We need a servomotor for packaging and handling machines. The customer runs the machines himself, two shifts a day, and his own workshop does the repairs. A fitter has to be able to change the encoder with the motor still on the machine (there's plenty of room behind once the guard is off). He also has to be able to change the bearings without touching the winding. Price matters but isn't everything: this is a middle-range product. Plan for 3,000 a year.

It has to give 2 kW: 7.7 N m continuous at 2,500 rpm, 19.3 N m peak and 3,000 rpm top speed. The drive is a 220 V three-phase one, good for 10 A continuous and 25 A in bursts. It wants an incremental encoder on 5 V with 2,500 pulses, index and U, V, W signals. The shaft must take 980 N sideways at the middle of the key and 392 N endways, with 8,000 hours of bearing life at 2,500 rpm. Air is up to 40 °C with no fan or coolant, the motor is bolted to a metal plate, and we need IP54. No brake.

The machine side is fixed: 130 mm square flange, 110 h7 pilot 4 mm high, four M8 screws on a 145 mm circle. The shaft is 28 k6 and ends 58 mm in front of the flange face, with an 8 x 7 x 36 key centred 36.5 mm in front of it and an M6 thread in the end. Stay within 250 mm behind the face, 220 mm from the shaft axis to the top of the connectors, and 12 kg. Cables arrive from one side, so include the plugs: a seven-contact MS 20-15 for power and a fifteen-contact shell 25 for feedback. We're a small motor maker with our own stamping and winding. Our biggest press is 45 t, and we can't find people to wind by hand.

## Design

## What the shaft has to stand

7.7 N m at 2,500 rpm is 7.7 x 262 rad/s = 2.0 kW. The hard case for the bearings is 980 N at the key, 53.5 mm ahead of the front bearing's centre. With the bearings 136 mm apart, the front one carries 980 x 189.5 / 136 = 1,365 N and the rear one 386 N. The endways load may come either way.

## The largest stator behind a 130 mm flange

Torque grows roughly with the square of the stator's diameter, so the body should waste no width. The M8 washers behind the flange reach in to 72.5 - 8 = 64.5 mm from the axis. A round body must therefore stay near 128 mm. With four M6 tie screws inside its wall, it leaves a stator of about 99 mm.

I use a cross instead: 130 mm over the flats, with corners cut back for the flange screws. The tie screws move into the lobes on a 132 mm circle, and the stator grows to 118 mm. The walls beside the 7 mm tie holes are 3.5 mm inside and 4.3 mm outside.

## Teeth, poles and turns that a machine can wind

Overlapping coils need an inserting machine or hand work, so each tooth gets its own coil. I take twelve teeth and eight poles. Nine teeth and six poles would lower the iron's frequency, but the yoke would grow from 8 to about 10.7 mm and take nearly a quarter of the slot's depth.

Each coil has 98 turns of 0.53 mm wire, in seven layers of fourteen. That leaves a 2.5 mm lane for the winding needle. The four coils of a phase are in parallel. I estimate 1.13 mWb a tooth with warm magnets, still to be tested. Then 1.5 x 4 x 98 x 1.13 mWb x √2 = 0.94 N m/A, which means 8.2 A at rated torque and about 21 A at peak. Eighty turns would need 10 A, the drive's limit. With 110 turns the cold motor would make 207 V at 3,000 rpm and leave the drive almost nothing. With 98 turns and an estimated 1.22 mWb cold it makes 98 x 1.22 mWb x 1,257 rad/s x √1.5 = 184 V.

## Getting 140 W out

Four parallel coils of 20 m give 0.39 ohm a phase, so copper loses 3 x 8.2² x 0.39 = 79 W cold and about 108 W warm. Iron adds an estimated 32 W in 0.5 mm M400-50A strip. A 0.35 mm grade would save some 13 W but costs more and needs 229 sheets a stack instead of 160.

The body has about 0.09 m² of surface. At 12 W/m²K and 60 K above the air it sheds 65 W, so the mounting plate must take the other 75 W. This is the design's main thermal risk. At the same rate it needs about 0.1 m² of plate surface, and we have yet to ask the customer what he has. Friction in seals and bearings comes on top and must be worked out.

The stack is shrunk into the aluminium housing by 0.1 mm for good contact. Aluminium outgrows steel, and the grip is gone at 20 + 0.1 / (118 x 11.5e-6) = 94 °C. Epoxy on twelve shallow flats must then hold the torque, at 0.04 MPa. The 60 K rise puts the housing at 100 °C, so the bond and the heat path across it must be proved hot before release.

## Magnets that stay put

Sixteen magnets sit on a 58 mm core in two rows, offset by 7.5 degrees. Twelve teeth and eight poles cog 24 times a turn, every 15 degrees, so half of that cancels the main ripple. Small ribs on the core space the magnets. At 3,000 rpm each 40 g magnet pulls outward with about 130 N, or 0.15 MPa on its glue, and a glass band backs the glue up. The running gap is 37 - 36.25 = 0.75 mm. Aluminium plates close both ends and serve for balancing.

The shaft is C45. Bending at the circlip groove is 980 x 45.5 / 2,297 mm³ = 19 MPa. Five times that for the sharp groove is 97 MPa, well under C45's fatigue strength of about 250 MPa.

## One fixed bearing, one free

The front 6206 takes all thrust. Its seat is 0.01 mm tight, but 60 K of warming opens an aluminium seat by 0.04 mm more than the ring, so a steel retainer clamps the outer ring. The rear 6204 floats against a 130 N wave spring. With 392 N of outward thrust plus the spring, the front bearing sees 0.56 x 1,365 + 1.75 x 522 = 1,680 N. At a rating of 19.5 kN that gives about 10,400 hours at 2,500 rpm.

## An encoder that does not fight the shaft

Sixty kelvin moves the shaft's tail about 0.1 mm against the aluminium body. A rigidly screwed hollow-shaft encoder would take that through its own small bearings. I hold it on a torque arm of 0.2 mm spring strip, soft along the shaft and stiff against turning. Slots in its feet trim the commutation by 8 degrees each way. The body beside it may reach 100 °C, and the encoder's maker has yet to confirm that it stands this.

## Leads across a joint that must open

Leads soldered from winding to connector would tie the rear shield to the stator. Instead, a ring-shaped board behind the winding joins the coils and carries a socket. The power receptacle is wired on the bench. Its plug goes down through a 20.6 mm pedestal, and its earth lead has its own screw on a rib of the rear shield. One coil of each phase carries a thermal switch that opens at 135 °C, and the board joins the three in series. A single switch could miss the hot phase: held still under load, the motor can heat one phase four times as much as the other two. The encoder's wires fold above its body, so the cover draws off with them still plugged in.

## How each family is made

The shields are gravity die cast in A356: their thick hubs need sound metal, and 3,000 a year pays for a steel mould. They have 1 degree of draft outside and 2 inside, and seats and spigots are turned. The housing and pedestal have constant sections, so both are cut from 6063-T6 extrusions, with the tie holes formed in the housing's profile. The thin, finned encoder cover is pressure die cast in A380.

The stator and rotor sheets come to 480,000 each a year, so both have progressive dies. The stator's cuts total about 1,300 mm: 1,300 x 0.5 x 470 MPa = 306 kN, or 31 t, within the 45 t press. Insulators and wedges are moulded, and slot liners are die cut from an aramid-polyester laminate. Bearings, encoder, magnets, seals and connectors are bought.

## Build and repair

The wound stator is fixed in the housing. The finished rotor goes into the front shield and its retainer is tightened from the pilot face. The housing is guided over the rotor, then the rear shield closes the motor with four M6 x 140 screws. Pedestal, power connector, encoder and cover follow. The output key goes in last, because it cannot pass the front bore.

To change the encoder, the fitter removes four cover screws, a plug, a set screw and two arm screws, moves the torque arm to the new encoder with two more, then sets the zero again. To change bearings he also takes the motor off the machine, takes out the output key, lifts out the power receptacle with its inner plug and earth lug, opens the tie screws and draws first the rear shield and then the housing off the rotor. The three retainer screws then free the rotor from the front shield, once that is warmed to 80 °C. The winding stays in its housing.

## Against the brief

One thing named below is not yet in the model: the guide for the bearing change.

- **Continuous 7.7 N m, 2 kW at 40 °C:** to be tested. The current is met at 8.2 A, but the heat depends on the mounting plate. The slot liners are good for 155 °C, like the wire, and the switches open 20 K below that. Plain PET is good for about 130 °C, so the insulation between 220 V and the housing could cook before a switch opened. The laminate and three switches cost more than plain PET and one switch. The PA6 end insulators and wedges also part the coils from the stack; whether they last at such heat is still to be checked.
- **Peak 19.3 N m:** to be tested. It needs about 21 A of the 25 A if the flux holds.
- **3,000 rpm on 220 V:** met by calculation at light load, at 184 V cold. The torque left at that speed is to be tested.
- **Shaft loads and 8,000 hours:** met by calculation, at 10,400 hours. Grease life when warm is to be tested.
- **Flange, shaft, plugs and encoder signals:** met, with a 110 h7 pilot 4 mm high, four 9 mm holes on 145 mm, a 28 k6 shaft ending at 58 mm with the key and M6 thread asked for, both plugs, and 2,500 pulses with index, U, V and W on 5 V.
- **Size:** met, at 220 mm behind the face and 194 mm above the axis.
- **12 kg:** met, at an estimated 10.5 kg.
- **IP54:** to be tested, with cables clamped in both boots. A lip seal, O-rings and gaskets close the joints. The lip is NBR, good for about 100 °C, and must change to FKM if it runs hotter.
- **Encoder change in place:** met.
- **Bearing change without touching the winding:** not yet met. The order of work spares the winding, but the magnets pull hard across a 0.75 mm gap, so the workshop needs a guide. Before release we must still design and supply one that keeps hands clear of the joint, both apart and together; the force it has to hold is still to be worked out. The shaft seal goes in from inside, so a new one also means taking the rotor out.
- **45 t press and machine winding:** met.
- **Price:** not costed. Parts, dies and moulds must be priced before release.

design.py (build123d, millimetres) builds the pieces and their assembly, and ends with product, the parts list, where each made piece names the folder of its shop programs. Its other words: bodies: what moves as one, the first standing still; joins: how the copies of a body hold; joints: a tree, each at 0 in the pose drawn; flexible: thin and springy; cables: drawn only; order: each copy with the way it comes from, and how far; show: about six seconds of the product at work; stands: false if it is held, hung or bolted down; mounted: what a wall, door or bench holds; in_place: wound, tied or threaded where it sits; carries: the load of its use; yearly: how many are made in a year; spec: the ratings, loads, sizes and flows of such a product; drives: what moves each axis; tools: tool points with their payload. Part 1 of 2:

FILE: design.py
"""AC servomotor, 130 mm frame: 2 kW, 7.7 N m at 2500 rpm, 12 teeth, 8 poles, incremental encoder.

The shaft lies along x with its output toward -x; a station (X_...) is a distance from the flange's face.
Pieces on the shaft's axis are built along their own z, with their own y toward the connectors.
"""
import math

from build123d import *


# ---- Body section
FRAME = 130
AXIS_H = FRAME / 2
LOBE = 41.5  # half width of each arm of the cross
LOBE_R = 4
FRONT_DIAGONAL, REAR_DIAGONAL = 49, 51  # where a shield's corner flat meets the lobe; in front an M8 washer (ISO 7089) passes it
RECESS_R = 7
BEAD_R, BEAD_AT = 3, 60.3  # the bead along each corner recess of the housing
SHIELD_DRAFT, CORE_DRAFT = 1, 2
CAST_R = 3

# ---- Flange: servo frame 130, pilot 110 h7, four 9 mm holes on PCD 145
FLANGE_T, FLANGE_D, FLANGE_CHAMFER = 14, 170, 1
MOUNT_PCD, MOUNT_D = 145, 9
PILOT_D, PILOT_H = 110, 4
RELIEF_W, RELIEF_DEPTH = 3, 0.4
FACE_RECESS_D, FACE_RECESS_DEPTH = 90, 0.5
SHAFT_GAP_D = 32.5

# ---- Lengths
FRONT_L, HOUSING_L, REAR_L, COVER_L = 35, 98, 37, 49
GASKET_T, GASKET_GAP = 1, 0.8  # squeezed by a fifth
X_HOUSING = FRONT_L
X_REAR = X_HOUSING + HOUSING_L
X_END = X_REAR + REAR_L
X_COVER = X_END + GASKET_GAP

# ---- Fits, on the diameter
SLIP, REGISTER, FLOAT = 0.04, 0.08, 0.02  # play
SHRINK, STATOR_SHRINK, PRESS, PUSH, K5 = 0.06, 0.1, 0.02, 0.01, 0.01  # interference
LEAD_IN, EDGE_BREAK = 0.5, 0.3
CLEAR = {3: 3.4, 4: 4.5, 6: 6.6}  # ISO 273 clearance holes
TAP_DRILL = {3: 2.5, 4: 3.3, 6: 5}

# ---- Spigots, tie screws and dowels
FRONT_SPIGOT_D, REAR_SPIGOT_D, SPIGOT_L = 117, 118, 8.5
CORD, GROOVE_W, GROOVE_DEPTH, GROOVE_AT = 1.5, 2.1, 1.15, 1.9
ROOM_R = 54.8  # the room for the end turns, at the spigot's mouth
TIE, TIE_L, TIE_PCD, TIE_ANGLE, TIE_WASHER = 6, 140, 132, 60, (6.4, 11, 1.6)
TIE_SINK_D, TIE_SINK, TIE_THREAD, TIE_DRILLED = 11.5, 7.6, 13, 16
TIE_WAY_D = 7  # ISO 273 coarse: the housing's holes stay as extruded, and stray from its turned bore
DOWEL_D, DOWEL_L, DOWEL_ANGLE, DOWEL_HOLE, DOWEL_SLIP_D = 4, 12, 210, 8, 4.1

# ---- Bearings and shaft seal, each as bore, outside, width
FRONT_BEARING, REAR_BEARING, SEAL = (30, 62, 16), (20, 47, 14), (30, 47, 7)
FRONT_SEAT_D, REAR_SEAT_D = FRONT_BEARING[1] - PUSH, REAR_BEARING[1] + FLOAT
X_SEAL, X_FRONT_BEARING, X_REAR_BEARING = -1, 9, 146
X_RETAINER = X_FRONT_BEARING + FRONT_BEARING[2]
RETAINER_RECESS = 2.5  # it is pushed over the outer ring, and rides there until it is screwed down
X_RETAINER_RIM = X_RETAINER - RETAINER_RECESS
X_FRONT_HUB = X_RETAINER_RIM - 0.2  # the retainer stops short of the hub, so that it clamps the outer ring
X_SPRING = X_REAR_BEARING + REAR_BEARING[2]
FRONT_HUB_R, FRONT_FLOOR, FRONT_SHOULDER_D = 43, 7, 55
RETAINER_D, RETAINER_T, RETAINER_PCD, RETAINER_SINK_D, X_RETAINER_SCREW = 88, 6, 75, 8, 5.5
HUB_DOWEL_D, HUB_DOWEL_MOUTH = 4.2, 6.2
SEALING_WASHER = (5.4, 7, 1)  # the steel ring of a bonded seal M4
CIRCLIP_D, CIRCLIP_T, CIRCLIP_GROOVE_W = 28.6, 1.5, 1.6  # DIN 471, 30 mm shaft
REAR_HUB_R, REAR_HUB_FACE, REAR_FLOOR, REAR_GAP_D = 30, 8, 31, 18
SPRING_D, SPRING_BORE, SPRING_T, SPRING_WAVES, SPRING_GAP, SPRING_PRESS = 46.4, 38.8, 0.46, 4, 2, 0.3
COVER_PILOT_D, COVER_PILOT_H = 82, 3
X_ENCODER_FACE = X_END + COVER_PILOT_H

# ---- Stator
STATOR_D, STATOR_BORE, STACK_L, SHEET_T = REAR_SPIGOT_D, 74, 80, 0.5
SHEETS = round(STACK_L / SHEET_T)
TEETH, TOOTH_W = 12, 10
HALF_PITCH = 180 / TEETH
SLOT_MOUTH, SLOT_SHOE, SLOT_FLOOR, SLOT_R, SHOE_R = 3.5, 39.5, 51, 1, 0.6
X_STACK = X_HOUSING + (HOUSING_L - STACK_L) / 2
X_STACK_END = X_STACK + STACK_L
# The stack is shrunk in and bonded: the fit alone lets go at 94 C, and the epoxy in its flats then bears 0.04 MPa at peak torque
BOND_FLAT = 0.2
INSULATOR_T, INSULATOR_D, INSULATOR_BORE = 2.5, 108, 75
LIP_AT, LIP_T, LIP_W, LIP_H = 39.2, 2, 9, 11.5
POST_AT, POST_T, POST_W, POST_H = 50.8, 3, 9.2, 9
PIN_W, PIN_L, PIN_SEAT_D, PIN_SUNK, PIN_PITCH = 0.8, 8.5, 1, 3, 6
LINER_T, WEDGE_T, WEDGE_W, WEDGE_PAST = 0.25, 0.8, 9.8, 5
SEPARATOR_T, SEPARATOR_TIP, SEPARATOR_H = 1.1, 0.85, 10.8
WOUND_L = STACK_L + 2 * INSULATOR_T
X_WOUND = X_STACK - INSULATOR_T
COIL_IN, COIL_OUT, NEEDLE_LANE, END_TURN = 40.6, 49, 2.5, 6.5
WIRE_D, WRAP_D, WRAP_H = 0.58, 2.3, 1.8  # over the enamel; each end makes three turns round its pin
X_END_TURN = X_WOUND + WOUND_L + END_TURN
X_POST = X_WOUND + WOUND_L + POST_H
BOARD_D, BOARD_BORE, BOARD_T = 106, 50, 1.6  # it passes the rear bearing and laps the rear hub, which shuts the leads off from the rotor
X_BOARD = X_WOUND + WOUND_L + LIP_H
X_SOCKET = X_BOARD + BOARD_T
SOCKET_HOLE, PIN_HOLE = 1.8, 1.2
SWITCH, SWITCH_ANGLES, SWITCH_AT = (6, 11, 3), (135, 165, 195), 44.8  # three neighbouring teeth carry the three phases
SWITCH_PAD_AT, SWITCH_PAD_TURNS = 35.5, (-11.5, -18.5)  # degrees from the switch

# ---- The board's socket looks up the pedestal; its plug is on the power receptacle's leads
SOCKET_W, SOCKET_H, SOCKET_FOOT, SOCKET_MOUTH, SOCKET_DEPTH = 20, 14, 32.5, 48.5, 6
WAY_PITCH, SOCKET_PIN_AT, SOCKET_PIN_D, SOCKET_PIN_L = 5.7, 41, 1.6, 3
STATOR_PLUG, PLUG_PLAY, CRIMP_D, CRIMP_L = (17.2, 11.4, 12.5), 0.2, 3, 10.5
WAYS = {"U": (-1, 0), "V": (0, 0), "W": (1, 0), "T1": (1, 1), "T2": (-1, 1)}  # column, row
LATCH_W, LATCH_T, LATCH_GAP, CATCH, CATCH_L = 4, 0.8, 0.6, 0.5, 2.5

# ---- Rotor
CORE_D, CORE_SEAT = 58, 36
POLES, MAGNET_T, MAGNET_EDGE, MAGNET_ARC, SKEW = 8, 7, 2.5, 42, 7.5
RIB_W, RIB_H, RIB_R, GLUE_GAP = 1.3, 1, 0.25, 0.05  # a magnet lies between two ribs with 0.1 of play a side
MAGNET_L = STACK_L / 2
BAND_T = 0.25
PLATE_D, PLATE_T, PLATE_PCD, PLATE_HOLE = 68, 4, 54, 5
CORE_KEY, CORE_KEY_SUNK, CORE_KEYWAY_TOP = (10, 8, 70), 5, 21.3  # DIN 6885 A
X_CORE_KEY = X_STACK + STACK_L / 2

# ---- Shaft: output end 28 k6 with a DIN 6885 A key and an M6 centre hole
SHAFT_D, X_TIP, X_STEP = 28, -58, -7
STEP_CONE, STEP_BLEND = 30, 2  # the step leads the seal's lip on
KEY, KEY_SUNK, X_KEY = (8, 7, 36), 4, -36.5
TIP_THREAD, TIP_DRILLED, TIP_SINK_D = 16, 21, 7.5
COLLAR_D, COLLAR_L, NECK_D, TAIL_D = 40, 6, 26, 16

# ---- Encoder and its torque arm
ENCODER_D, ENCODER_L, ENCODER_BORE, HUB_D, HUB_L = 48, 26, 9, 16, 34
CAP_D, CAP_L, CAP_WALL, KEY_HOLE_D = 21, 8, 1.5, 4.5  # the cap covers the turning hub
ARM_T, ARM_R, ARM_H, ARM_RING_D, ARM_HOLE_D, ARM_W, ARM_LEG, ARM_FOOT = 0.2, 1.2, 6.5, 46, 30, 16, 25, 36
ARM_SCREW_AT, ARM_TRIM, ARM_CORNER, ARM_THREAD, ARM_DRILLED = 31.5, 8, 2, 5.5, 7
ARM_GAP, EAR_W, EAR_L, EAR_SCREW_AT, EAR_PAD_L = 1.5, 12, 14.5, 10.5, 6
X_ENCODER = X_ENCODER_FACE + ARM_H + ARM_GAP
X_EAR_SCREW = X_ENCODER_FACE + ARM_H + EAR_SCREW_AT
X_HUB = X_ENCODER - 2
X_TAIL = X_HUB + HUB_L
X_SET_SCREW, FLAT_L, FLAT_DEPTH = X_TAIL - 3, 7, 0.5
X_ENCODER_PLUG, ENCODER_PLUG, ENCODER_SOCKET_AT = 198, (18, 5, 6), 20

# Each step of the shaft: its diameter, the station where it ends, and whether it is ground
SHAFT_STEPS = [
    (SHAFT_D, X_STEP, True),
    (FRONT_BEARING[0] + K5, X_RETAINER, True),
    (CORE_SEAT, X_STACK - PLATE_T - COLLAR_L, False),
    (COLLAR_D, X_STACK - PLATE_T, False),
    (CORE_SEAT + SHRINK, X_STACK_END + PLATE_T + 1, True),
    (NECK_D, X_REAR_BEARING, False),
    (REAR_BEARING[0] + K5, X_SPRING, True),
    (TAIL_D, X_HUB, False),
    (ENCODER_BORE - SLIP / 2, X_TAIL, True),
]

# ---- Encoder cover
COVER_COLLAR_R, COVER_COLLAR_L, COVER_CONE_L, COVER_R, COVER_END_R = 45, 14.5, 5, 42.4, 41.3
COVER_ROOM_R, COVER_ROOM_END_R, COVER_WALL = 40.4, 38.2, 3
FINS, FIN_R, FIN_END_R, FIN_ROOT_W, FIN_TIP_R, FIN_BLEND = 24, 47.4, 46, 5, 0.9, 0.8
BOSS_W, BOSS_TOP, BOSS_L, BOSS_DRAFT, PAD_TOP, PAD_L = 37.6, 55.4, 47, 0.8, 56.4, 40
BOSS_ROOM_W, BOSS_ROOM_TOP, LEDGE_GAP, LEDGE_AT = 32.4, 52.2, 21.6, 49.5  # the ledges keep the receptacle's screw holes blind
COVER_PCD, WELL_D, WELL_FLOOR, WELL_WALL, WELL_DRAFT = 66, 8, 6.5, 2.2, 1.6  # screw wells
COVER_SEAT = COVER_PILOT_H - GASKET_GAP

# ---- Pedestal and connectors: MS3102 shell 20 for power, shell 25 for feedback
PEDESTAL_W, PEDESTAL_H, PEDESTAL_CORNER, POWER_PITCH, POWER_FLANGE_T = 37, 20.6, 1.5, 29.4, 2.4
PEDESTAL_CHAMFER = 0.7
POWER_FLANGE_W = 37.4  # MS3102 shell 20: 38.1 +- 0.8
POWER_BARREL_D, POWER_BARREL_L = 28.6, 6  # MS3102 shell 20: 1 1/8 inch behind the flange
PEDESTAL_BORE, PEDESTAL_THREAD, PEDESTAL_DRILLED = 29.5, 8, 9.5
# The seals lie in seats, so that the screws clamp metal on metal
PEDESTAL_RING, POWER_SEAT_D, FEEDBACK_GASKET, FEEDBACK_SEAT_D = 31, 34, (22.5, 28.7), 30.5
FEEDBACK_SCREW_THREAD, FEEDBACK_SCREW_DRILLED = 5, 5.8
LEAD_WAY_D, LEAD_WAY_L, FEEDBACK_WAY_D, FEEDBACK_WAY_L = PEDESTAL_BORE, 20, 22, 8
X_POWER = X_REAR + REAR_L / 2
Z_POWER = FRAME + PEDESTAL_H
POWER_THREAD, POWER_CONTACT_AT, POWER_CUP = 31.75, 6, 10
SADDLE_Z, SADDLE_SCREW_AT, SADDLE_FACE = 67.5, 13.2, 6.5
FEEDBACK_W, FEEDBACK_PITCH, FEEDBACK_FLANGE_T, X_FEEDBACK = 32, 26, 2, 194
Z_FEEDBACK = AXIS_H + PAD_TOP
FEEDBACK_THREAD, FEEDBACK_CUP = 26, 5
CLAMP_Z, CLAMP_H, CLAMP_D, CLAMP_SCREW_AT, CLAMP_FACE, CLAMP_TURN = 48.2, 6.4, 23, 9, 4.5, -20
# The way of the leads ends on a rib of the rear shield, where a driver reaches the earth screw from above
EARTH_RIB_W, EARTH_RIB_FACE, EARTH_AT, EARTH_THREAD, EARTH_DRILLED = 10, 22, 8, 8, 10.5
LUG_T, LUG_L, LUG_H, EARTH_WASHER = 0.8, 6.3, 10, (4.3, 8, 0.5)
X_EARTH, Z_EARTH = X_POWER + EARTH_AT, FRAME - LEAD_WAY_L
X_STATOR_PLUG, Z_STATOR_PLUG = X_SOCKET + SOCKET_H / 2, AXIS_H + SOCKET_MOUTH - SOCKET_DEPTH


# ---- Helpers

def polar(r, angle):
    return r * math.cos(math.radians(angle)), r * math.sin(math.radians(angle))


def ring_of(pcd, count, first):
    return [polar(pcd / 2, first + k * 360 / count) for k in range(count)]


def square_of(pitch):
    return [(i * pitch / 2, j * pitch / 2) for i, j in ((1, 1), (-1, 1), (-1, -1), (1, -1))]


def slope(angle):
    return math.tan(math.radians(angle))


def outline(corners, plane=Plane.XY):
    """A closed sketch through corners (u, v), or (u, v, radius) where one is rounded."""
    area = sum(a[0] * b[1] - a[1] * b[0] for a, b in zip(corners, [*corners[1:], corners[0]]))
    with BuildSketch(plane) as sketch:
        Polygon(*[c[:2] for c in (corners if area > 0 else corners[::-1])], align=None)
        for u, v, radius in (c for c in corners if len(c) == 3):
            fillet(sketch.vertices().sort_by_distance((u, v, 0))[0], radius)
    return sketch.sketch


def turned(corners):
    """A half section (r, z), to be revolved about z."""
    return outline(corners, Plane.XZ)


def four_times(quarter):
    return [(x * c - y * s, x * s + y * c, *r) for c, s in ((1, 0), (0, 1), (-1, 0), (0, -1)) for x, y, *r in quarter]


def blind_hole(d, depth, thread=0):
    """A drilled hole from z = 0 downward, with the drill's point; tapped at d over the length thread."""
    core = (TAP_DRILL[d] if thread else d) / 2
    tapped = [(d / 2, -thread), (core, -thread)] if thread else []
    with BuildPart() as hole:
        revolve(turned([(0, 0), (d / 2, 0), *tapped, (core, -depth), (0, -depth - core * slope(20))]), Axis.Z)
    return hole.part


def underside(z):
    """A plane at z that looks down: its x is the piece's, its y the piece's reversed."""
    return Plane((0, 0, z), x_dir=(1, 0, 0), z_dir=(0, 0, -1))


def top_side(y, z):
    """A plane on the connector side of a piece that is built along z."""
    return Plane((0, y, z), x_dir=(1, 0, 0), z_dir=(0, 1, 0))


def straight_knurl(d, teeth, z):
    return outline([polar(d / 2 - 0.2 * (k % 2), k * 180 / teeth) for k in range(2 * teeth)], Plane.XY.offset(z))


def diamond_knurl(d, teeth, z, height, rows):
    """A drum that is covered with small pyramids."""
    def point(i, j):
        return (*polar(d / 2 - 0.25 * ((i + j) % 2), i * 180 / teeth), z + height * j / rows)

    facets = [[point(i, j) for i in range(2 * teeth)] for j in (0, rows)]
    for i in range(2 * teeth):
        for j in range(rows):
            a, b, c, e = point(i, j), point(i + 1, j), point(i + 1, j + 1), point(i, j + 1)
            facets += [[a, b, c], [a, c, e]] if (i + j) % 2 else [[a, b, e], [b, c, e]]
    return Solid(Shell([Face(Wire.make_polygon(f)) for f in facets]))


ON_FLOOR = (Align.CENTER, Align.CENTER, Align.MIN)
MOUNT_HOLES = ring_of(MOUNT_PCD, 4, 45)
TIE_HOLES = ring_of(TIE_PCD, 4, TIE_ANGLE)
DOWEL_AT = polar(TIE_PCD / 2, DOWEL_ANGLE)
RETAINER_HOLES = ring_of(RETAINER_PCD, 3, 60)
COVER_HOLES = ring_of(COVER_PCD, 4, 45)
RETAINER_DOWEL = polar(RETAINER_PCD / 2, 0)
ARM_HOLES = ring_of(2 * ARM_SCREW_AT, 2, 90)
POLE_ANGLES = [side * SKEW / 2 + k * 360 / POLES for side in (-1, 1) for k in range(POLES)]
SLOT_ANGLES = [2 * HALF_PITCH * k for k in range(TEETH)]
TOOTH_ANGLES = [a + HALF_PITCH for a in SLOT_ANGLES]
PIN_AT, PIN_ANGLE = math.hypot(POST_AT, PIN_PITCH / 2), math.degrees(math.atan2(PIN_PITCH / 2, POST_AT))
PIN_PLACES = [polar(PIN_AT, a + side * PIN_ANGLE) for a in TOOTH_ANGLES for side in (-1, 1)]
SOCKET_PINS = {name: (column * WAY_PITCH, SOCKET_PIN_AT - row * WAY_PITCH) for name, (column, row) in WAYS.items()}
PLUG_WAYS = {name: (column * WAY_PITCH, (0.5 - row) * WAY_PITCH) for name, (column, row) in WAYS.items()}
SWITCH_PADS = [polar(SWITCH_PAD_AT, a + turn) for a in SWITCH_ANGLES for turn in SWITCH_PAD_TURNS]
POWER_CONTACT_ANGLES = {name: 60 * k - 90 for k, name in enumerate(("PE", "T1", "W", "V", "U", "T2"))}
POWER_CONTACTS = [*(polar(POWER_CONTACT_AT, a) for a in POWER_CONTACT_ANGLES.values()), (0, 0)]
FEEDBACK_CONTACTS = [(x, 3.4 * (k - (n - 1) / 2)) for x, n in ((5.1, 3), (1.7, 5), (-1.7, 4), (-5.1, 3)) for k in range(n)]


# ---- Body

def shield_section(corner, length, z):
    """The cross of a shield at its parting, from where it narrows by its draft over length."""
    grow = length * slope(SHIELD_DRAFT)
    flat, lobe, diagonal = FRAME / 2 + grow + 0.1, LOBE + grow / 2, corner + grow / 2
    radius = LOBE_R + grow
    return outline(four_times([(flat, lobe, radius), (diagonal, lobe, 1.5), (lobe, diagonal, 1.5), (lobe, flat, radius)]), Plane.XY.offset(z))


def front_room(mouth):
    """The cored ring round the front bearing's hub, open as far as mouth."""
    lean, rim = slope(CORE_DRAFT), FRONT_L + SPIGOT_L
    return turned([(FRONT_HUB_R + (X_RETAINER - FRONT_FLOOR) * lean, FRONT_FLOOR, CAST_R), (ROOM_R - (rim - FRONT_FLOOR) * lean, FRONT_FLOOR, CAST_R),
                   (ROOM_R + (mouth - rim) * lean, mouth), (FRONT_HUB_R - (mouth - X_RETAINER) * lean, mouth)])


def rear_room(mouth):
    """The cored ring round the rear bearing's hub, open as far as mouth, with the rib for the earth screw across it."""
    lean = slope(CORE_DRAFT)
    root = EARTH_RIB_W / 2 + (REAR_L - EARTH_RIB_FACE) * lean
    with BuildPart() as room:
        revolve(turned([(REAR_HUB_R + (REAR_FLOOR - REAR_HUB_FACE) * lean, REAR_FLOOR), (ROOM_R - (REAR_FLOOR + SPIGOT_L) * lean, REAR_FLOOR),
                        (ROOM_R - (mouth + SPIGOT_L) * lean, mouth), (REAR_HUB_R - (REAR_HUB_FACE - mouth) * lean, mouth)]), Axis.Z)
        extrude(outline([(-root, REAR_L), (-EARTH_RIB_W / 2, EARTH_RIB_FACE, 1.5), (EARTH_RIB_W / 2, EARTH_RIB_FACE, 1.5), (root, REAR_L)], Plane.XZ),
                -FRAME / 2, mode=Mode.SUBTRACT)
        corners = [edge for edge in room.edges() if edge.bounding_box().min.Z > EARTH_RIB_FACE - 1]
        fillet([edge for edge in corners if edge.geom_type != GeomType.LINE or edge.center().Z > REAR_FLOOR - 1], 2)
    return room.part


def spigot(d, z, way):
    """A spigot with its O-ring groove, standing on z toward way."""
    r, floor = (d - REGISTER) / 2, d / 2 - GROOVE_DEPTH
    steps = [(0, 0), (r, 0), (r, GROOVE_AT), (floor, GROOVE_AT), (floor, GROOVE_AT + GROOVE_W), (r, GROOVE_AT + GROOVE_W),
             (r, SPIGOT_L - LEAD_IN), (r - LEAD_IN, SPIGOT_L), (0, SPIGOT_L)]
    return turned([(radius, z + way * h) for radius, h in steps])


# The front shield's bores, from the hub's face to the pilot's: bearing, relief, seal, shaft gap
FRONT_BORES = [
    (FRONT_SEAT_D / 2 + LEAD_IN, X_FRONT_HUB), (FRONT_SEAT_D / 2, X_FRONT_HUB - LEAD_IN), (FRONT_SEAT_D / 2, X_FRONT_BEARING),
    (FRONT_SHOULDER_D / 2, X_FRONT_BEARING), (FRONT_SHOULDER_D / 2, X_FRONT_BEARING - 2), (SEAL[1] / 2 + LEAD_IN, X_FRONT_BEARING - 2),
    (SEAL[1] / 2, X_SEAL + SEAL[2]), (SEAL[1] / 2, X_SEAL), (SHAFT_GAP_D / 2, X_SEAL), (SHAFT_GAP_D / 2, -PILOT_H),
]
SPRING_FLOOR = X_SPRING + SPRING_GAP - X_REAR
REAR_BORES = [
    (REAR_SEAT_D / 2 + LEAD_IN, REAR_HUB_FACE), (REAR_SEAT_D / 2, REAR_HUB_FACE + 1), (REAR_SEAT_D / 2, SPRING_FLOOR),
    (REAR_GAP_D / 2, SPRING_FLOOR), (REAR_GAP_D / 2, REAR_L + COVER_PILOT_H),
]
# The housing's bore, from the rear: lead-in, stator seat, the shoulder that stops the stack, front register
HOUSING_BORES = [
    (STATOR_D / 2 + 0.4, HOUSING_L), (STATOR_D / 2, HOUSING_L - 1), (STATOR_D / 2, X_STACK - X_HOUSING),
    (FRONT_SPIGOT_D / 2, X_STACK - X_HOUSING), (FRONT_SPIGOT_D / 2, 1), (FRONT_SPIGOT_D / 2 + 0.4, 0),
]


def make_front_shield():
    with BuildPart() as shield:
        Cylinder(FLANGE_D / 2, FLANGE_T, align=ON_FLOOR)
        chamfer(shield.edges().sort_by(Axis.Z)[-1], FLANGE_CHAMFER)
        extrude(shield_section(FRONT_DIAGONAL, FRONT_L - FLANGE_T, FLANGE_T), FRONT_L - FLANGE_T, taper=SHIELD_DRAFT)
        Box(FRAME, FRAME, FRONT_L, align=ON_FLOOR, mode=Mode.INTERSECT)
        # Pilot, with a relief at its root and a shallow recess in its face
        r, recess = PILOT_D / 2, FACE_RECESS_DEPTH - PILOT_H
        revolve(turned([(0, 0), (r, 0), (r, LEAD_IN - PILOT_H), (r - LEAD_IN, -PILOT_H), (FACE_RECESS_D / 2, -PILOT_H),
                        (FACE_RECESS_D / 2, recess), (0, recess)]), Axis.Z)
        revolve(turned([(r, 0), (r + RELIEF_W, 0), (r + RELIEF_W, RELIEF_DEPTH), (r, RELIEF_DEPTH)]), Axis.Z, mode=Mode.SUBTRACT)
        # Spigot, room for the end turns, hub and its bores
        revolve(spigot(FRONT_SPIGOT_D, FRONT_L, 1), Axis.Z)
        revolve(front_room(FRONT_L + SPIGOT_L), Axis.Z, mode=Mode.SUBTRACT)
        with Locations((0, 0, X_FRONT_HUB)):
            Cylinder(FRONT_HUB_R + 1, FRONT_L, align=ON_FLOOR, mode=Mode.SUBTRACT)
        revolve(turned([(0, X_FRONT_HUB), *FRONT_BORES, (0, -PILOT_H)]), Axis.Z, mode=Mode.SUBTRACT)
        with Locations((*RETAINER_DOWEL, X_FRONT_HUB)):
            add(blind_hole(HUB_DOWEL_D, DOWEL_HOLE), mode=Mode.SUBTRACT)
            CounterSinkHole(HUB_DOWEL_D / 2, HUB_DOWEL_MOUTH / 2, DOWEL_HOLE, counter_sink_angle=90)
        with Locations(underside(0)), Locations(*MOUNT_HOLES):
            CounterSinkHole(MOUNT_D / 2, MOUNT_D / 2 + EDGE_BREAK, counter_sink_angle=90)
        with Locations(underside(recess)), Locations(*RETAINER_HOLES):
            CounterBoreHole(CLEAR[4] / 2, RETAINER_SINK_D / 2, X_RETAINER_SCREW - recess)
        with Locations(Plane.XY.offset(FRONT_L)):
            with Locations(*TIE_HOLES):
                add(blind_hole(TIE, TIE_DRILLED, TIE_THREAD), mode=Mode.SUBTRACT)
            with Locations(DOWEL_AT):
                add(blind_hole(DOWEL_SLIP_D, DOWEL_HOLE), mode=Mode.SUBTRACT)
    return shield.part


def housing_section():
    """The outside of the extrusion."""
    with BuildSketch() as section:
        add(outline(four_times([(FRAME / 2, LOBE, LOBE_R), (LOBE, LOBE, RECESS_R), (LOBE, FRAME / 2, LOBE_R)])))
        with PolarLocations(BEAD_AT, 4, 45):
            Circle(BEAD_R, mode=Mode.ADD)
        roots = [v for v in section.vertices() if abs(math.dist((abs(v.X), abs(v.Y)), polar(BEAD_AT, 45)) - BEAD_R) < 0.01 and abs(abs(v.X) - abs(v.Y)) > 1]
        fillet(roots, 1)
    return section.sketch


def make_housing():
    with BuildPart() as housing:
        extrude(housing_section(), HOUSING_L)
        revolve(turned([(0, HOUSING_L), *HOUSING_BORES, (0, 0)]), Axis.Z, mode=Mode.SUBTRACT)
        with Locations(*TIE_HOLES):
            Hole(TIE_WAY_D / 2)
        with Locations(Location((*DOWEL_AT, HOUSING_L)), Location((*DOWEL_AT, 0), (180, 0, 0))):
            add(blind_hole(DOWEL_D - PRESS, DOWEL_HOLE), mode=Mode.SUBTRACT)
    return housing.part


def make_rear_shield():
    back = REAR_L + COVER_PILOT_H
    with BuildPart() as shield:
        extrude(shield_section(REAR_DIAGONAL, REAR_L, 0), REAR_L, taper=SHIELD_DRAFT)
        Box(FRAME, FRAME, REAR_L, align=ON_FLOOR, mode=Mode.INTERSECT)
        revolve(spigot(REAR_SPIGOT_D, 0, -1), Axis.Z)
        r = (COVER_PILOT_D - REGISTER) / 2
        revolve(turned([(0, REAR_L), (r, REAR_L), (r, back - LEAD_IN), (r - LEAD_IN, back), (0, back)]), Axis.Z)
        # Room for the connection board, hub and its bores
        add(rear_room(-SPIGOT_L), mode=Mode.SUBTRACT)
        with Locations(underside(REAR_HUB_FACE)):
            Cylinder(REAR_HUB_R + 1, REAR_L, align=ON_FLOOR, mode=Mode.SUBTRACT)
        revolve(turned([(0, REAR_HUB_FACE), *REAR_BORES, (0, back)]), Axis.Z, mode=Mode.SUBTRACT)
        with Locations(Plane.XY.offset(REAR_L)), Locations(*TIE_HOLES):
            CounterBoreHole(CLEAR[TIE] / 2, TIE_SINK_D / 2, TIE_SINK)
        with Locations(Location((*DOWEL_AT, 0), (180, 0, 0))):
            add(blind_hole(DOWEL_SLIP_D, DOWEL_HOLE), mode=Mode.SUBTRACT)
        # Rear wall: cover screws and torque arm screws
        with Locations(Plane.XY.offset(back)):
            with Locations(*COVER_HOLES):
                Hole(4 / 2, back - REAR_FLOOR + 2)
            with Locations(*ARM_HOLES):
                add(blind_hole(3, ARM_DRILLED, ARM_THREAD), mode=Mode.SUBTRACT)
        # Top: way of the leads, the earth screw on its floor, and the pedestal's screws
        with Locations(top_side(FRAME / 2 - LEAD_WAY_L, X_EARTH - X_REAR)):
            add(blind_hole(4, EARTH_DRILLED, EARTH_THREAD), mode=Mode.SUBTRACT)
        with Locations(top_side(FRAME / 2, REAR_L / 2)):
            CounterSinkHole(LEAD_WAY_D / 2, LEAD_WAY_D / 2 + EDGE_BREAK, LEAD_WAY_L, counter_sink_angle=90)
            with Locations(*square_of(POWER_PITCH)):
                add(blind_hole(3, PEDESTAL_DRILLED, PEDESTAL_THREAD), mode=Mode.SUBTRACT)
    return shield.part


def boss_section(width, top, radius, z):
    return outline([(-width / 2, 20), (width / 2, 20), (width / 2, top, radius), (-width / 2, top, radius)], Plane.XY.offset(z))


def on_circle(sketch, r):
    return [v for v in sketch.vertices() if abs(math.hypot(v.X, v.Y) - r) < 0.001]


def finned_section(r, tip, root_w, tip_r, z):
    """The cover's barrel with its fins: wedges with round tips, from one side of the boss round to the other."""
    with BuildSketch() as fin:
        with BuildLine():
            root, side = tip - 7, polar(tip_r, 75)
            shoulder = tip - tip_r + side[0]
            Polyline((shoulder, side[1]), (root, root_w / 2), (root, -root_w / 2), (shoulder, -side[1]))
            ThreePointArc((shoulder, -side[1]), (tip, 0), (shoulder, side[1]))
        make_face()
    with BuildSketch(Plane.XY.offset(z)) as section:
        Circle(r)
        with PolarLocations(0, FINS - 3, 90 + 2 * 360 / FINS, 360 - 3 * 360 / FINS):
            add(fin.sketch)
        fillet(on_circle(section, r), FIN_BLEND)
    return section.sketch


def cover_room_section(r, z):
    """The room in the cover, between the bosses of its four screw wells."""
    with BuildSketch(Plane.XY.offset(z)) as section:
        Circle(r)
        with PolarLocations(0, 4, 0):
            SlotCenterPoint((COVER_PCD / 2 + 6, 0), (COVER_PCD / 2, 0), WELL_D + 2 * (WELL_WALL + z * slope(WELL_DRAFT)), mode=Mode.SUBTRACT)
        fillet(on_circle(section, r), 1.5)
    return section.sketch.rotate(Axis.Z, 45)


def boss_room_section(z):
    """The room in the connector boss, with a ledge under each pair of screws."""
    draft = z * slope(1.5)
    wall, ledge, gap = BOSS_ROOM_W / 2 - draft, LEDGE_AT - draft, LEDGE_GAP / 2 - draft
    half = [(8, 16), (wall, 31), (wall, ledge, 1), (gap, ledge, 0.8), (gap, BOSS_ROOM_TOP - draft, 1)]
    return outline(half + [(-u, v, *r) for u, v, *r in half[::-1]], Plane.XY.offset(z))


def cover_casting(stock=0.0):
    """The cover as the die forms it, with stock on its rim and its connector pad."""
    with BuildPart() as room:
        loft([cover_room_section(COVER_ROOM_R, -stock), cover_room_section(COVER_ROOM_END_R, COVER_L - COVER_WALL)], ruled=True)
        fillet(room.edges().group_by(Axis.Z)[-1], 1)
        loft([boss_room_section(-stock), boss_room_section(BOSS_L - COVER_WALL)], ruled=True)
    with BuildPart() as cover:
        loft([finned_section(COVER_R, FIN_R, FIN_ROOT_W, FIN_TIP_R, -stock),
              finned_section(COVER_END_R, FIN_END_R, FIN_ROOT_W - 0.5, FIN_TIP_R - 0.3, COVER_L)], ruled=True)
        # The fins' rounded ends, and the collar
        revolve(turned([(0, -1), (FIN_R + 0.2, -1), (FIN_END_R + 0.2, COVER_L + 0.1, 3), (0, COVER_L + 0.1)]).rotate(Axis.Z, 90), Axis.Z, mode=Mode.INTERSECT)
        revolve(turned([(0, -stock), (COVER_COLLAR_R + 0.3, -stock), (COVER_COLLAR_R, COVER_COLLAR_L),
                        (COVER_END_R, COVER_COLLAR_L + COVER_CONE_L), (0, COVER_COLLAR_L + COVER_CONE_L)]).rotate(Axis.Z, 90), Axis.Z)
        # The boss, and the pad for the receptacle
        extrude(boss_section(BOSS_W, BOSS_TOP, 1.4, -stock), BOSS_L + stock, taper=BOSS_DRAFT)
        pad = PAD_TOP + stock + (PAD_L + 2) * slope(BOSS_DRAFT)
        extrude(boss_section(FEEDBACK_W + 2, pad, 0.8, -stock), PAD_L + stock, taper=BOSS_DRAFT)
        add(room.part, mode=Mode.SUBTRACT)
        with Locations(Plane.XY.offset(WELL_FLOOR)), Locations(*COVER_HOLES):
            Cone(WELL_D / 2, WELL_D / 2 + COVER_L * slope(WELL_DRAFT), COVER_L, align=ON_FLOOR, mode=Mode.SUBTRACT)
    return cover.part


def make_encoder_cover():
    with BuildPart() as cover:
        add(cover_casting())
        r = COVER_PILOT_D / 2
        revolve(turned([(0, 0), (r + 0.3, 0), (r, 0.3), (r, COVER_SEAT), (0, COVER_SEAT)]), Axis.Z, mode=Mode.SUBTRACT)
        with Locations(*COVER_HOLES):
            Hole(CLEAR[4] / 2)
        with Locations(top_side(PAD_TOP, X_FEEDBACK - X_COVER)):
            Box(BOSS_W, 2 * COVER_L, 2, align=ON_FLOOR, mode=Mode.SUBTRACT)
            CounterBoreHole(FEEDBACK_WAY_D / 2, FEEDBACK_SEAT_D / 2, GASKET_GAP, FEEDBACK_WAY_L)
            with Locations(*square_of(FEEDBACK_PITCH)):
                add(blind_hole(3, FEEDBACK_SCREW_DRILLED, FEEDBACK_SCREW_THREAD), mode=Mode.SUBTRACT)
    return cover.part


def pedestal_section(width=PEDESTAL_W):
    with BuildSketch() as section:
        Rectangle(width, width)
        chamfer(section.vertices(), PEDESTAL_CORNER)
        fillet(section.vertices(), 1)
    return section.sketch


def make_pedestal():
    with BuildPart() as pedestal:
        extrude(pedestal_section(), PEDESTAL_H)
        chamfer(pedestal.edges().filter_by(Plane.XY), PEDESTAL_CHAMFER)
        with Locations(Plane.XY.offset(PEDESTAL_H), underside(0)):
            CounterBoreHole(PEDESTAL_BORE / 2, POWER_SEAT_D / 2, GROOVE_DEPTH)
        with Locations(*square_of(POWER_PITCH)):
            Hole(CLEAR[3] / 2)
    return pedestal.part


# The retainer's recess, from its rim: lead-in, pilot on the outer ring, the lip that clamps it
RETAINER_BORES = [(FRONT_SEAT_D / 2 + EDGE_BREAK, 0), (FRONT_SEAT_D / 2, EDGE_BREAK), (FRONT_SEAT_D / 2, RETAINER_RECESS)]


def make_bearing_retainer():
    """The bearing centres it, and a dowel turns its threads to the shield's holes."""
    with BuildPart() as retainer:
        Cylinder(RETAINER_D / 2, RETAINER_T, align=ON_FLOOR)
        Hole(FRONT_SHOULDER_D / 2)
        revolve(turned([(0, 0), *RETAINER_BORES, (0, RETAINER_RECESS)]), Axis.Z, mode=Mode.SUBTRACT)
        with Locations(*RETAINER_HOLES):
            Hole(4 / 2)
        with Locations(RETAINER_DOWEL):
            Hole((DOWEL_D - PRESS) / 2)
    return retainer.part


# ---- Gaskets, at their free thickness

def make_feedback_gasket():
    return ring(*FEEDBACK_GASKET, GASKET_T)


def make_cover_gasket():
    with BuildPart() as gasket:
        with BuildSketch():
            Circle(COVER_COLLAR_R + 0.3)
            add(boss_section(BOSS_W, BOSS_TOP, 1.4, 0))
            Circle(COVER_PILOT_D / 2 + 0.2, mode=Mode.SUBTRACT)
            add(boss_section(BOSS_W - 7, BOSS_ROOM_TOP, 1.6, 0), mode=Mode.SUBTRACT)
        extrude(amount=GASKET_T)
    return gasket.part


# ---- Stator

def slot_half_width(r):
    """Half the width of a slot between two parallel-sided teeth, r from the axis."""
    return r * slope(HALF_PITCH) - TOOTH_W / 2 / math.cos(math.radians(HALF_PITCH))


def slot_corners():
    half = [(STATOR_BORE / 2 - 1.5, SLOT_MOUTH / 2, 0.3), (SLOT_SHOE, SLOT_MOUTH / 2, 0.3),
            (SLOT_SHOE, slot_half_width(SLOT_SHOE), SHOE_R), (SLOT_FLOOR, slot_half_width(SLOT_FLOOR), SLOT_R)]
    return [(u, -v, r) for u, v, r in half] + half[::-1]


def make_stator_sheet():
    with BuildPart() as sheet:
        with BuildSketch():
            Circle((STATOR_D + STATOR_SHRINK) / 2)
            RegularPolygon((STATOR_D + STATOR_SHRINK) / 2 - BOND_FLAT, TEETH, major_radius=False, mode=Mode.INTERSECT)  # a flat behind each tooth
            Circle(STATOR_BORE / 2, mode=Mode.SUBTRACT)
            with PolarLocations(0, TEETH):
                add(outline(slot_corners()), mode=Mode.SUBTRACT)
        extrude(amount=SHEET_T)
    return sheet.part


def make_end_insulator():
    """Covers a face of the stack; on each tooth a lip and a post keep the end turns, and the post takes two pins."""
    with BuildPart() as insulator:
        with BuildSketch():
            Circle(INSULATOR_D / 2)
            Circle(INSULATOR_BORE / 2, mode=Mode.SUBTRACT)
            with PolarLocations(0, TEETH):
                add(outline(slot_corners()), mode=Mode.SUBTRACT)
        extrude(amount=INSULATOR_T)
        for at, thick, wide, high in ((LIP_AT, LIP_T, LIP_W, LIP_H), (POST_AT, POST_T, POST_W, POST_H)):
            with BuildSketch(Plane.XY.offset(INSULATOR_T)) as roots:
                with PolarLocations(at, TEETH, HALF_PITCH):
                    Rectangle(thick, wide)
                chamfer(roots.vertices(), 0.5)
            extrude(amount=high, taper=0.75)
        deck = insulator.faces().filter_by(Plane.XY).group_by(Axis.Z)[1][0]
        fillet([edge for root in deck.inner_wires() if root.length < 3 * POST_W for edge in root.edges()], 0.3)
        with Locations(Plane.XY.offset(INSULATOR_T + POST_H)), Locations(*PIN_PLACES):
            Hole(PIN_SEAT_D / 2, PIN_SUNK)
    return insulator.part


def liner_corners(inset):
    """The line of a slot liner, inset from the slot's wall: from the mouth along one shoe, round the slot and back along the other."""
    side = inset / math.cos(math.radians(HALF_PITCH))
    shoe, floor = SLOT_SHOE + inset, SLOT_FLOOR - inset
    half = [(shoe, SLOT_MOUTH / 2), (shoe, slot_half_width(shoe) - side, SHOE_R - inset), (floor, slot_half_width(floor) - side, SLOT_R - inset)]
    return [(u, -v, *r) for u, v, *r in half] + half[::-1]


def make_slot_liner():
    with BuildPart() as liner:
        extrude(outline(liner_corners(0) + liner_corners(LINER_T)[::-1]), WOUND_L)
    return liner.part


def make_slot_wedge():
    """A tee: its bar laps both lips of the liner by 3 mm, and its stem stands between the slot's two phases."""
    half = [(WEDGE_W / 2, 0), (WEDGE_W / 2, WEDGE_T), (SEPARATOR_T / 2, WEDGE_T, 0.4), (SEPARATOR_TIP / 2, SEPARATOR_H)]
    end = WOUND_L / 2 + WEDGE_PAST
    with BuildPart() as wedge:
        extrude(outline(half + [(-u, v, *r) for u, v, *r in half[::-1]], Plane.XZ), end, both=True)
        # Sloping and rounded ends lead it into the slot
        extrude(outline([(-end, 0), (end, 0), (end, WEDGE_T), (end - 2, SEPARATOR_H, 1), (2 - end, SEPARATOR_H, 1), (-end, WEDGE_T)], Plane.YZ),
                WEDGE_W, both=True, mode=Mode.INTERSECT)
        fillet([edge for edge in wedge.edges().filter_by(Axis.Z) if abs(edge.center().X) > SEPARATOR_T], 2)
    return wedge.part


def make_coil():
    """The room for seven layers of fourteen turns round one tooth, beside the needle's lane, and the two ends on their pins"""
    top, wrap = WOUND_L / 2 + END_TURN, WOUND_L / 2 + POST_H
    with BuildPart() as end:
        with BuildLine(Plane.XZ) as way:
            FilletPolyline((COIL_OUT - WIRE_D, top - 2), (COIL_OUT - WIRE_D, wrap + WIRE_D), (POST_AT, wrap + WIRE_D), radius=1)
        with BuildSketch(Plane(way.line @ 0, z_dir=way.line % 0)):
            Circle(WIRE_D / 2)
        sweep(path=way.line)
        with Locations((POST_AT, 0, wrap)):
            Cylinder(WRAP_D / 2, WRAP_H, align=ON_FLOOR)
            Box(PIN_W, PIN_W, WRAP_H, align=ON_FLOOR, mode=Mode.SUBTRACT)
    with BuildPart() as coil:
        for r in (COIL_IN, COIL_OUT):
            with BuildSketch(Plane.YZ.offset(r)):
                RectangleRounded(2 * r * slope(HALF_PITCH) - NEEDLE_LANE / math.cos(math.radians(HALF_PITCH)), 2 * top, END_TURN - 1)
        loft(ruled=True)
        Box(STATOR_D, TOOTH_W + 2 * LINER_T, WOUND_L, mode=Mode.SUBTRACT)
        with GridLocations(0, PIN_PITCH, 1, 2):
            add(end.part)
    return coil.part


def make_terminal_pin():
    """A square post: its corners bite into the round hole. A coil's end is wrapped on it and dip-soldered."""
    with BuildPart() as pin:
        Box(PIN_W, PIN_W, PIN_L, align=ON_FLOOR)
        revolve(turned([(0, 0), (0.3, 0), (0.545, 0.4), (0.545, PIN_L - 0.4), (0.3, PIN_L), (0, PIN_L)]), Axis.Z, mode=Mode.INTERSECT)
    return pin.part


def make_connection_board():
    with BuildPart() as board:
        with BuildSketch():
            Circle(BOARD_D / 2)
            Circle(BOARD_BORE / 2, mode=Mode.SUBTRACT)
            with Locations(*PIN_PLACES, *SWITCH_PADS):
                Circle(PIN_HOLE / 2, mode=Mode.SUBTRACT)
            with Locations(*SOCKET_PINS.values()):
                Circle(SOCKET_HOLE / 2, mode=Mode.SUBTRACT)
        extrude(amount=BOARD_T)
    return board.part


def plug_section(plug, play):
    """A plug, with a key on one side."""
    wide, thick, _ = plug
    with BuildSketch() as section:
        Rectangle(wide + play, thick + play)
        with Locations((0, thick / 2)):
            Rectangle(3 + play, 1.2 + play)
    return section.sketch


def socket_pin(row):
    """It rises from the board and turns toward the plug."""
    y, z = SOCKET_PIN_AT - row * WAY_PITCH, SOCKET_H / 2 + (row - 0.5) * WAY_PITCH
    with BuildPart() as pin:
        with BuildLine(Plane.YZ) as way:
            FilletPolyline((y, -SOCKET_PIN_L), (y, z), (SOCKET_MOUTH - 1, z), radius=1.2)
        with BuildSketch(Plane(way.line @ 0, z_dir=way.line % 0)):
            Circle(SOCKET_PIN_D / 2)
        sweep(path=way.line)
    return pin.part


def make_board_socket():
    """A right-angle header with a catch for the plug's latch."""
    pins = [Pos(column * WAY_PITCH, 0) * socket_pin(row) for column, row in WAYS.values()]
    side, mouth = SOCKET_W / 2, top_side(SOCKET_MOUTH, SOCKET_H / 2)
    with BuildPart() as socket:
        with Locations((0, SOCKET_FOOT)):
            Box(SOCKET_W, SOCKET_MOUTH - SOCKET_FOOT, SOCKET_H, align=(Align.CENTER, Align.MIN, Align.MIN))
        extrude(mouth * plug_section(STATOR_PLUG, PLUG_PLAY), -SOCKET_DEPTH, mode=Mode.SUBTRACT)
        chamfer(socket.faces().sort_by(Axis.Y)[-1].inner_wires()[0].edges(), 0.4)
        extrude(outline([(side, SOCKET_MOUTH), (side + CATCH, SOCKET_MOUTH - CATCH_L), (side, SOCKET_MOUTH - CATCH_L)], Plane.XY.offset(SOCKET_H / 2)),
                LATCH_W / 2, both=True)
        add(pins, mode=Mode.SUBTRACT)
    return socket.part


def make_stator_plug():
    wide, _, high = STATOR_PLUG
    arm, barb = SOCKET_W / 2 + LATCH_GAP, SOCKET_DEPTH - CATCH_L
    with BuildPart() as plug:
        extrude(plug_section(STATOR_PLUG, 0), high)
        extrude(outline([(wide / 2, high), (arm + LATCH_T, high, 1), (arm + LATCH_T, barb - CATCH_L), (arm, barb - CATCH_L), (arm - CATCH, barb), (arm, barb),
                         (arm, high - 2), (wide / 2, high - 2)], Plane.XZ), LATCH_W / 2, both=True)  # latch
        with GridLocations(WAY_PITCH, WAY_PITCH, 3, 2):
            Hole(CRIMP_D / 2)
    return plug.part


def make_plug_contact():
    with BuildPart() as contact:
        Cylinder(CRIMP_D / 2, CRIMP_L, align=ON_FLOOR)
        Cylinder(SOCKET_PIN_D / 2, SOCKET_DEPTH, align=ON_FLOOR, mode=Mode.SUBTRACT)
    return contact.part


def make_thermal_switch():
    with BuildPart() as switch:
        Box(*SWITCH, align=ON_FLOOR)
        fillet(switch.edges().filter_by(Axis.Y), 1)
    return switch.part


# ---- Rotor

def step_corners(grinding_stock=0.0):
    """The cone from the output end up to the front journal."""
    low, high = (d / 2 + grinding_stock for d, _, _ in SHAFT_STEPS[:2])
    run = (high - low) / slope(STEP_CONE)
    return (low, X_STEP - run / 2), (high, X_STEP + run / 2)


def shaft_corners(grinding_stock=0.0):
    """The shaft's outline (r, station) from tip to tail, with a lead-in on each outer corner."""
    corners, start = [], X_TIP
    sizes = [0, *(d for d, _, _ in SHAFT_STEPS), 0]
    for before, (d, end, ground), after in zip(sizes, SHAFT_STEPS, sizes[2:]):
        r, more, edge = d / 2, grinding_stock * ground, 1 if start == X_TIP else LEAD_IN
        corners += [(r - edge, start), (r + more, start + edge + more)] if before < d else [(r + more, start)]
        corners += [(r + more, end - LEAD_IN - more), (r - LEAD_IN, end)] if after < d else [(r + more, end)]
        start = end
    return [*corners[:2], *step_corners(grinding_stock), *corners[5:]]


def make_shaft():
    with BuildPart() as shaft:
        corners = [(*corner, STEP_BLEND) if corner in step_corners() else corner for corner in shaft_corners()]
        revolve(turned([(0, X_TIP), *corners, (0, X_TAIL)]), Axis.Z)
        groove = X_FRONT_BEARING - CIRCLIP_GROOVE_W
        revolve(turned([(CIRCLIP_D / 2, groove), (COLLAR_D / 2, groove), (COLLAR_D / 2, X_FRONT_BEARING), (CIRCLIP_D / 2, X_FRONT_BEARING)]),
                Axis.Z, mode=Mode.SUBTRACT)
        for (width, height, length), floor, at in ((KEY, SHAFT_D / 2 - KEY_SUNK, X_KEY), (CORE_KEY, CORE_SEAT / 2 - CORE_KEY_SUNK, X_CORE_KEY)):
            with BuildSketch(top_side(floor, at)):
                SlotOverall(length, width - PRESS, rotation=90)
            extrude(amount=height, mode=Mode.SUBTRACT)
        # Flat for the encoder's set screw
        with Locations(top_side(ENCODER_BORE / 2 - FLAT_DEPTH, X_TAIL)):
            Box(ENCODER_BORE, 2 * FLAT_L, 1, align=ON_FLOOR, mode=Mode.SUBTRACT)
        with Locations(underside(X_TIP)):
            add(blind_hole(6, TIP_DRILLED, TIP_THREAD), mode=Mode.SUBTRACT)
        with Locations((0, 0, X_TIP)):
            Cone(TIP_SINK_D / 2, 0, TIP_SINK_D / 2 / slope(30), align=ON_FLOOR, mode=Mode.SUBTRACT)
    return shaft.part


def make_rotor_sheet():
    """Its ribs space the magnets. They stand half the skew off the keyway, so the sheets of the second row are the same, turned over."""
    r = CORE_D / 2 - GLUE_GAP
    with BuildPart() as sheet:
        with BuildSketch() as face:
            Circle(r)
            with PolarLocations(r, POLES, 180 / POLES - SKEW / 2):
                RectangleRounded(2 * RIB_H, RIB_W, RIB_R)
            fillet([v for v in on_circle(face, r) if abs(v.Y) > RIB_W], RIB_R)
            Circle((CORE_SEAT + SHRINK + SLIP) / 2, mode=Mode.SUBTRACT)
            RectangleRounded(CORE_KEY[0] + SLIP, CORE_KEYWAY_TOP, 0.3, align=(Align.CENTER, Align.MIN), mode=Mode.SUBTRACT)
        extrude(amount=SHEET_T)
    return sheet.part

def make_magnet():
    """A crowned tile: its outer arc is tighter than its inner one."""
    r, half = CORE_D / 2, MAGNET_ARC / 2
    with BuildPart() as magnet:
        with BuildSketch():
            with BuildLine():
                seat = ThreePointArc(polar(r, half), (r, 0), polar(r, -half))
                crown = ThreePointArc(polar(r + MAGNET_EDGE, -half), (r + MAGNET_T, 0), polar(r + MAGNET_EDGE, half))
                Line(seat @ 1, crown @ 0)
                Line(crown @ 1, seat @ 0)
            make_face()
        extrude(amount=MAGNET_L)
    return magnet.part


def make_magnet_band():
    with BuildPart() as band:
        Cylinder(CORE_D / 2 + MAGNET_T + BAND_T, STACK_L, align=ON_FLOOR)
        Hole(CORE_D / 2 + MAGNET_T)
    return band.part


def make_balancing_plate():
    with BuildPart() as plate:
        Cylinder(PLATE_D / 2, PLATE_T, align=ON_FLOOR)
        Hole(CORE_SEAT / 2)
        chamfer(plate.edges().filter_by(GeomType.CIRCLE).group_by(Axis.Z)[0], LEAD_IN)
        with PolarLocations(PLATE_PCD / 2, POLES):
            Hole(PLATE_HOLE / 2)
    return plate.part


# ---- Encoder

def arm_slot():
    """The slot in the foot on +y, an arc about the shaft."""
    with BuildSketch() as slot:
        with BuildLine(mode=Mode.PRIVATE) as arc:
            CenterArc((0, 0), ARM_SCREW_AT, 90 - ARM_TRIM, 2 * ARM_TRIM)
        SlotArc(arc.edge(), CLEAR[3])
    return slot.sketch


def make_torque_arm():
    """A free ring on two legs, with two ears across them that carry the encoder clear of it.

    The ring gives along the shaft (2 N/mm), legs and ears across it (60 and 35 N/mm); against turning it is stiff (2100 N m/rad).
    """
    inner, outer, under = ARM_R, ARM_R + ARM_T, ARM_H - ARM_T
    leg = [(ARM_LEG, under, inner), (ARM_LEG, 0, outer), (ARM_FOOT, 0), (ARM_FOOT, ARM_T), (ARM_LEG + ARM_T, ARM_T, inner), (ARM_LEG + ARM_T, ARM_H, outer)]
    ear = [(ARM_LEG + ARM_T, under, outer), (ARM_LEG + ARM_T, ARM_H + EAR_L), (ARM_LEG, ARM_H + EAR_L), (ARM_LEG, ARM_H, inner)]
    with BuildPart() as arm:
        extrude(outline(leg + [(-u, v, *r) for u, v, *r in leg[::-1]], Plane.YZ), ARM_RING_D, both=True)
        with BuildSketch():
            Circle(ARM_RING_D / 2)
            RectangleRounded(ARM_W, 2 * ARM_FOOT, ARM_CORNER)
            with PolarLocations(0, 2):
                add(arm_slot(), mode=Mode.SUBTRACT)
        extrude(amount=ARM_H, mode=Mode.INTERSECT)
        extrude(outline(ear + [(-u, v, *r) for u, v, *r in ear[::-1]], Plane.XZ), EAR_W / 2, both=True)
        fillet(arm.edges().filter_by(Axis.X).group_by(Axis.Z)[-1], ARM_CORNER)
        Hole(ARM_HOLE_D / 2)
        with Locations(Plane.YZ), Locations((0, ARM_H + EAR_SCREW_AT)):
            Hole(CLEAR[3] / 2)
    return arm.part


def make_encoder():
    socket = top_side(ENCODER_SOCKET_AT, X_ENCODER_PLUG - X_ENCODER)
    with BuildPart() as encoder:
        Cylinder(ENCODER_D / 2, ENCODER_L, align=ON_FLOOR)
        chamfer(encoder.edges().filter_by(GeomType.CIRCLE), 1)
        Hole((HUB_D + 0.1) / 2)
        with Locations((0, 0, ENCODER_L)):
            Cylinder(CAP_D / 2, CAP_L, align=ON_FLOOR)
            Cylinder(CAP_D / 2 - CAP_WALL, CAP_L - CAP_WALL, align=ON_FLOOR, mode=Mode.SUBTRACT)
        with Locations(top_side(CAP_D / 2, X_SET_SCREW - X_ENCODER)):
            Hole(KEY_HOLE_D / 2, 2 * CAP_WALL)
        with Locations(socket):
            Box(ENCODER_PLUG[0] + 3, ENCODER_PLUG[1] + 4, 4.5, align=ON_FLOOR)
        extrude(socket * plug_section(ENCODER_PLUG, 0.1), 5, mode=Mode.SUBTRACT)
        # A tapped pad for each ear of the torque arm
        with PolarLocations(ARM_LEG, 2), Locations(Plane.YZ), Locations((0, X_EAR_SCREW - X_ENCODER)):
            Box(EAR_W, EAR_PAD_L, 3, align=(Align.CENTER, Align.CENTER, Align.MAX))
            Hole(3 / 2, 6)
    return encoder.part


def make_encoder_hub():
    with BuildPart() as hub:
        Cylinder(HUB_D / 2, HUB_L, align=ON_FLOOR)
        Hole(ENCODER_BORE / 2)
        chamfer(hub.edges().filter_by(GeomType.CIRCLE), LEAD_IN)
        with Locations(top_side(HUB_D / 2, X_SET_SCREW - X_HUB)):
            Hole(3 / 2, HUB_D / 2)
    return hub.part


def make_encoder_plug():
    with BuildPart() as plug:
        extrude(plug_section(ENCODER_PLUG, 0), ENCODER_PLUG[2])
    return plug.part


# ---- Power connector: heights are from the underside of the receptacle's flange

def make_power_receptacle():
    r, barrel = POWER_THREAD / 2, POWER_BARREL_D / 2
    crests = [corner for k in range(7) for corner in ((r, 3 + 1.4 * k), (r - 0.7, 3.55 + 1.4 * k), (r, 4.1 + 1.4 * k))]
    with BuildPart() as shell:
        extrude(pedestal_section(POWER_FLANGE_W), POWER_FLANGE_T)
        revolve(turned([(0, -POWER_BARREL_L), (barrel - LEAD_IN, -POWER_BARREL_L), (barrel, LEAD_IN - POWER_BARREL_L), (barrel, 0), (r, 0),
                        *crests, (r, 20.5), (r - 0.5, 21), (13.3, 21), (13.3, 8), (0, 8)]), Axis.Z)
        Hole(11)
        with Locations(*square_of(POWER_PITCH)):
            Hole(3.2 / 2)
        with Locations((12.9, 0, 8)):
            Box(1.6, 2, 11, align=ON_FLOOR)  # polarising key
    return shell.part


def contact_insert(d, bottom, top, contacts, contact_d):
    with BuildPart() as insert:
        with BuildSketch(Plane.XY.offset(bottom)):
            Circle(d / 2)
            with Locations(*contacts):
                Circle(contact_d / 2, mode=Mode.SUBTRACT)
        extrude(amount=top - bottom)
    return insert.part


def contact_pin(d, cup, top):
    """A pin with a round nose, and its solder cup below the flange."""
    with BuildPart() as pin:
        revolve(turned([(0, -cup), (0.7 * d, -cup), (0.7 * d, 3 - cup), (d / 2, 3 - cup), (d / 2, top, 0.4 * d), (0, top)]), Axis.Z)
    return pin.part


def make_power_plug():
    """Barrel and split backshell."""
    with BuildPart() as rib:
        extrude(outline([(12, 39.9), (15.8, 39.9), (15.8, 48, 3), (12, 48)], Plane.XZ), 0.9, both=True)
    with BuildPart() as plug:
        revolve(turned([(11, 8), (13.2, 8), (13.2, 23), (15.4, 23), (15.4, 25.5), (13.5, 25.5), (13.5, 29), (15, 29), (15, 48.4, 3),
                        (11.6, 48.4), (11.6, 49.2), (12.7, 50), (12.7, 58), (9.5, 58), (9.5, 46), (11, 44)]), Axis.Z)
        with PolarLocations(0, 4, 12):
            add(rib.part)
        with Locations((12.9, 0, 8)):
            Box(1.8, 2.2, 12, align=ON_FLOOR, mode=Mode.SUBTRACT)  # keyway
    return plug.part


def make_power_coupling_nut():
    with BuildPart() as nut:
        revolve(turned([(0, 12.7), (16.8, 12.7), (17.2, 13.1), (17.2, 15.4), (17.9, 16), (17.9, 27.8), (17.3, 28.4), (0, 28.4)]), Axis.Z)
        extrude(straight_knurl(37, 72, 16), 8.4)
        revolve(turned([(0, 12), (POWER_THREAD / 2, 12), (POWER_THREAD / 2, 25.5), (13.6, 25.5), (13.6, 29), (0, 29)]), Axis.Z, mode=Mode.SUBTRACT)
        with Locations((0, 0, 26)), PolarLocations(17.4, 3, 46):
            Box(4, 7, 3, align=ON_FLOOR, mode=Mode.SUBTRACT)  # notches for a locking wire
    return nut.part


def make_power_backshell_nut():
    with BuildPart() as nut:
        revolve(turned([(0, 29.6), (16.8, 29.6), (17.7, 30.5), (17.7, 38.3), (16.3, 39.9), (0, 39.9)]), Axis.Z)
        extrude(straight_knurl(36.5, 72, 30.5), 7.8)
        Hole(15)
    return nut.part


def make_power_clamp():
    """A fluted nut with the two lugs that carry the saddles."""
    with BuildPart() as clamp:
        revolve(turned([(12.7, 51.4), (15.2, 51.4), (15.8, 52), (15.8, 62), (15.4, 62.4), (9, 62.4), (9, 60.4), (12.7, 60.4)]), Axis.Z)
        with Locations((0, 0, 51)), PolarLocations(16, 6, 20):
            Box(2, 12, 10, align=ON_FLOOR, mode=Mode.SUBTRACT)
        with BuildSketch(Plane.XZ):
            with Locations((SADDLE_SCREW_AT, SADDLE_Z), (-SADDLE_SCREW_AT, SADDLE_Z)):
                Circle(4.4)
                Rectangle(3.4, SADDLE_Z - 62.4, align=(Align.CENTER, Align.MAX))
                Circle(4.3 / 2, mode=Mode.SUBTRACT)
        extrude(amount=2, both=True)
    return clamp.part
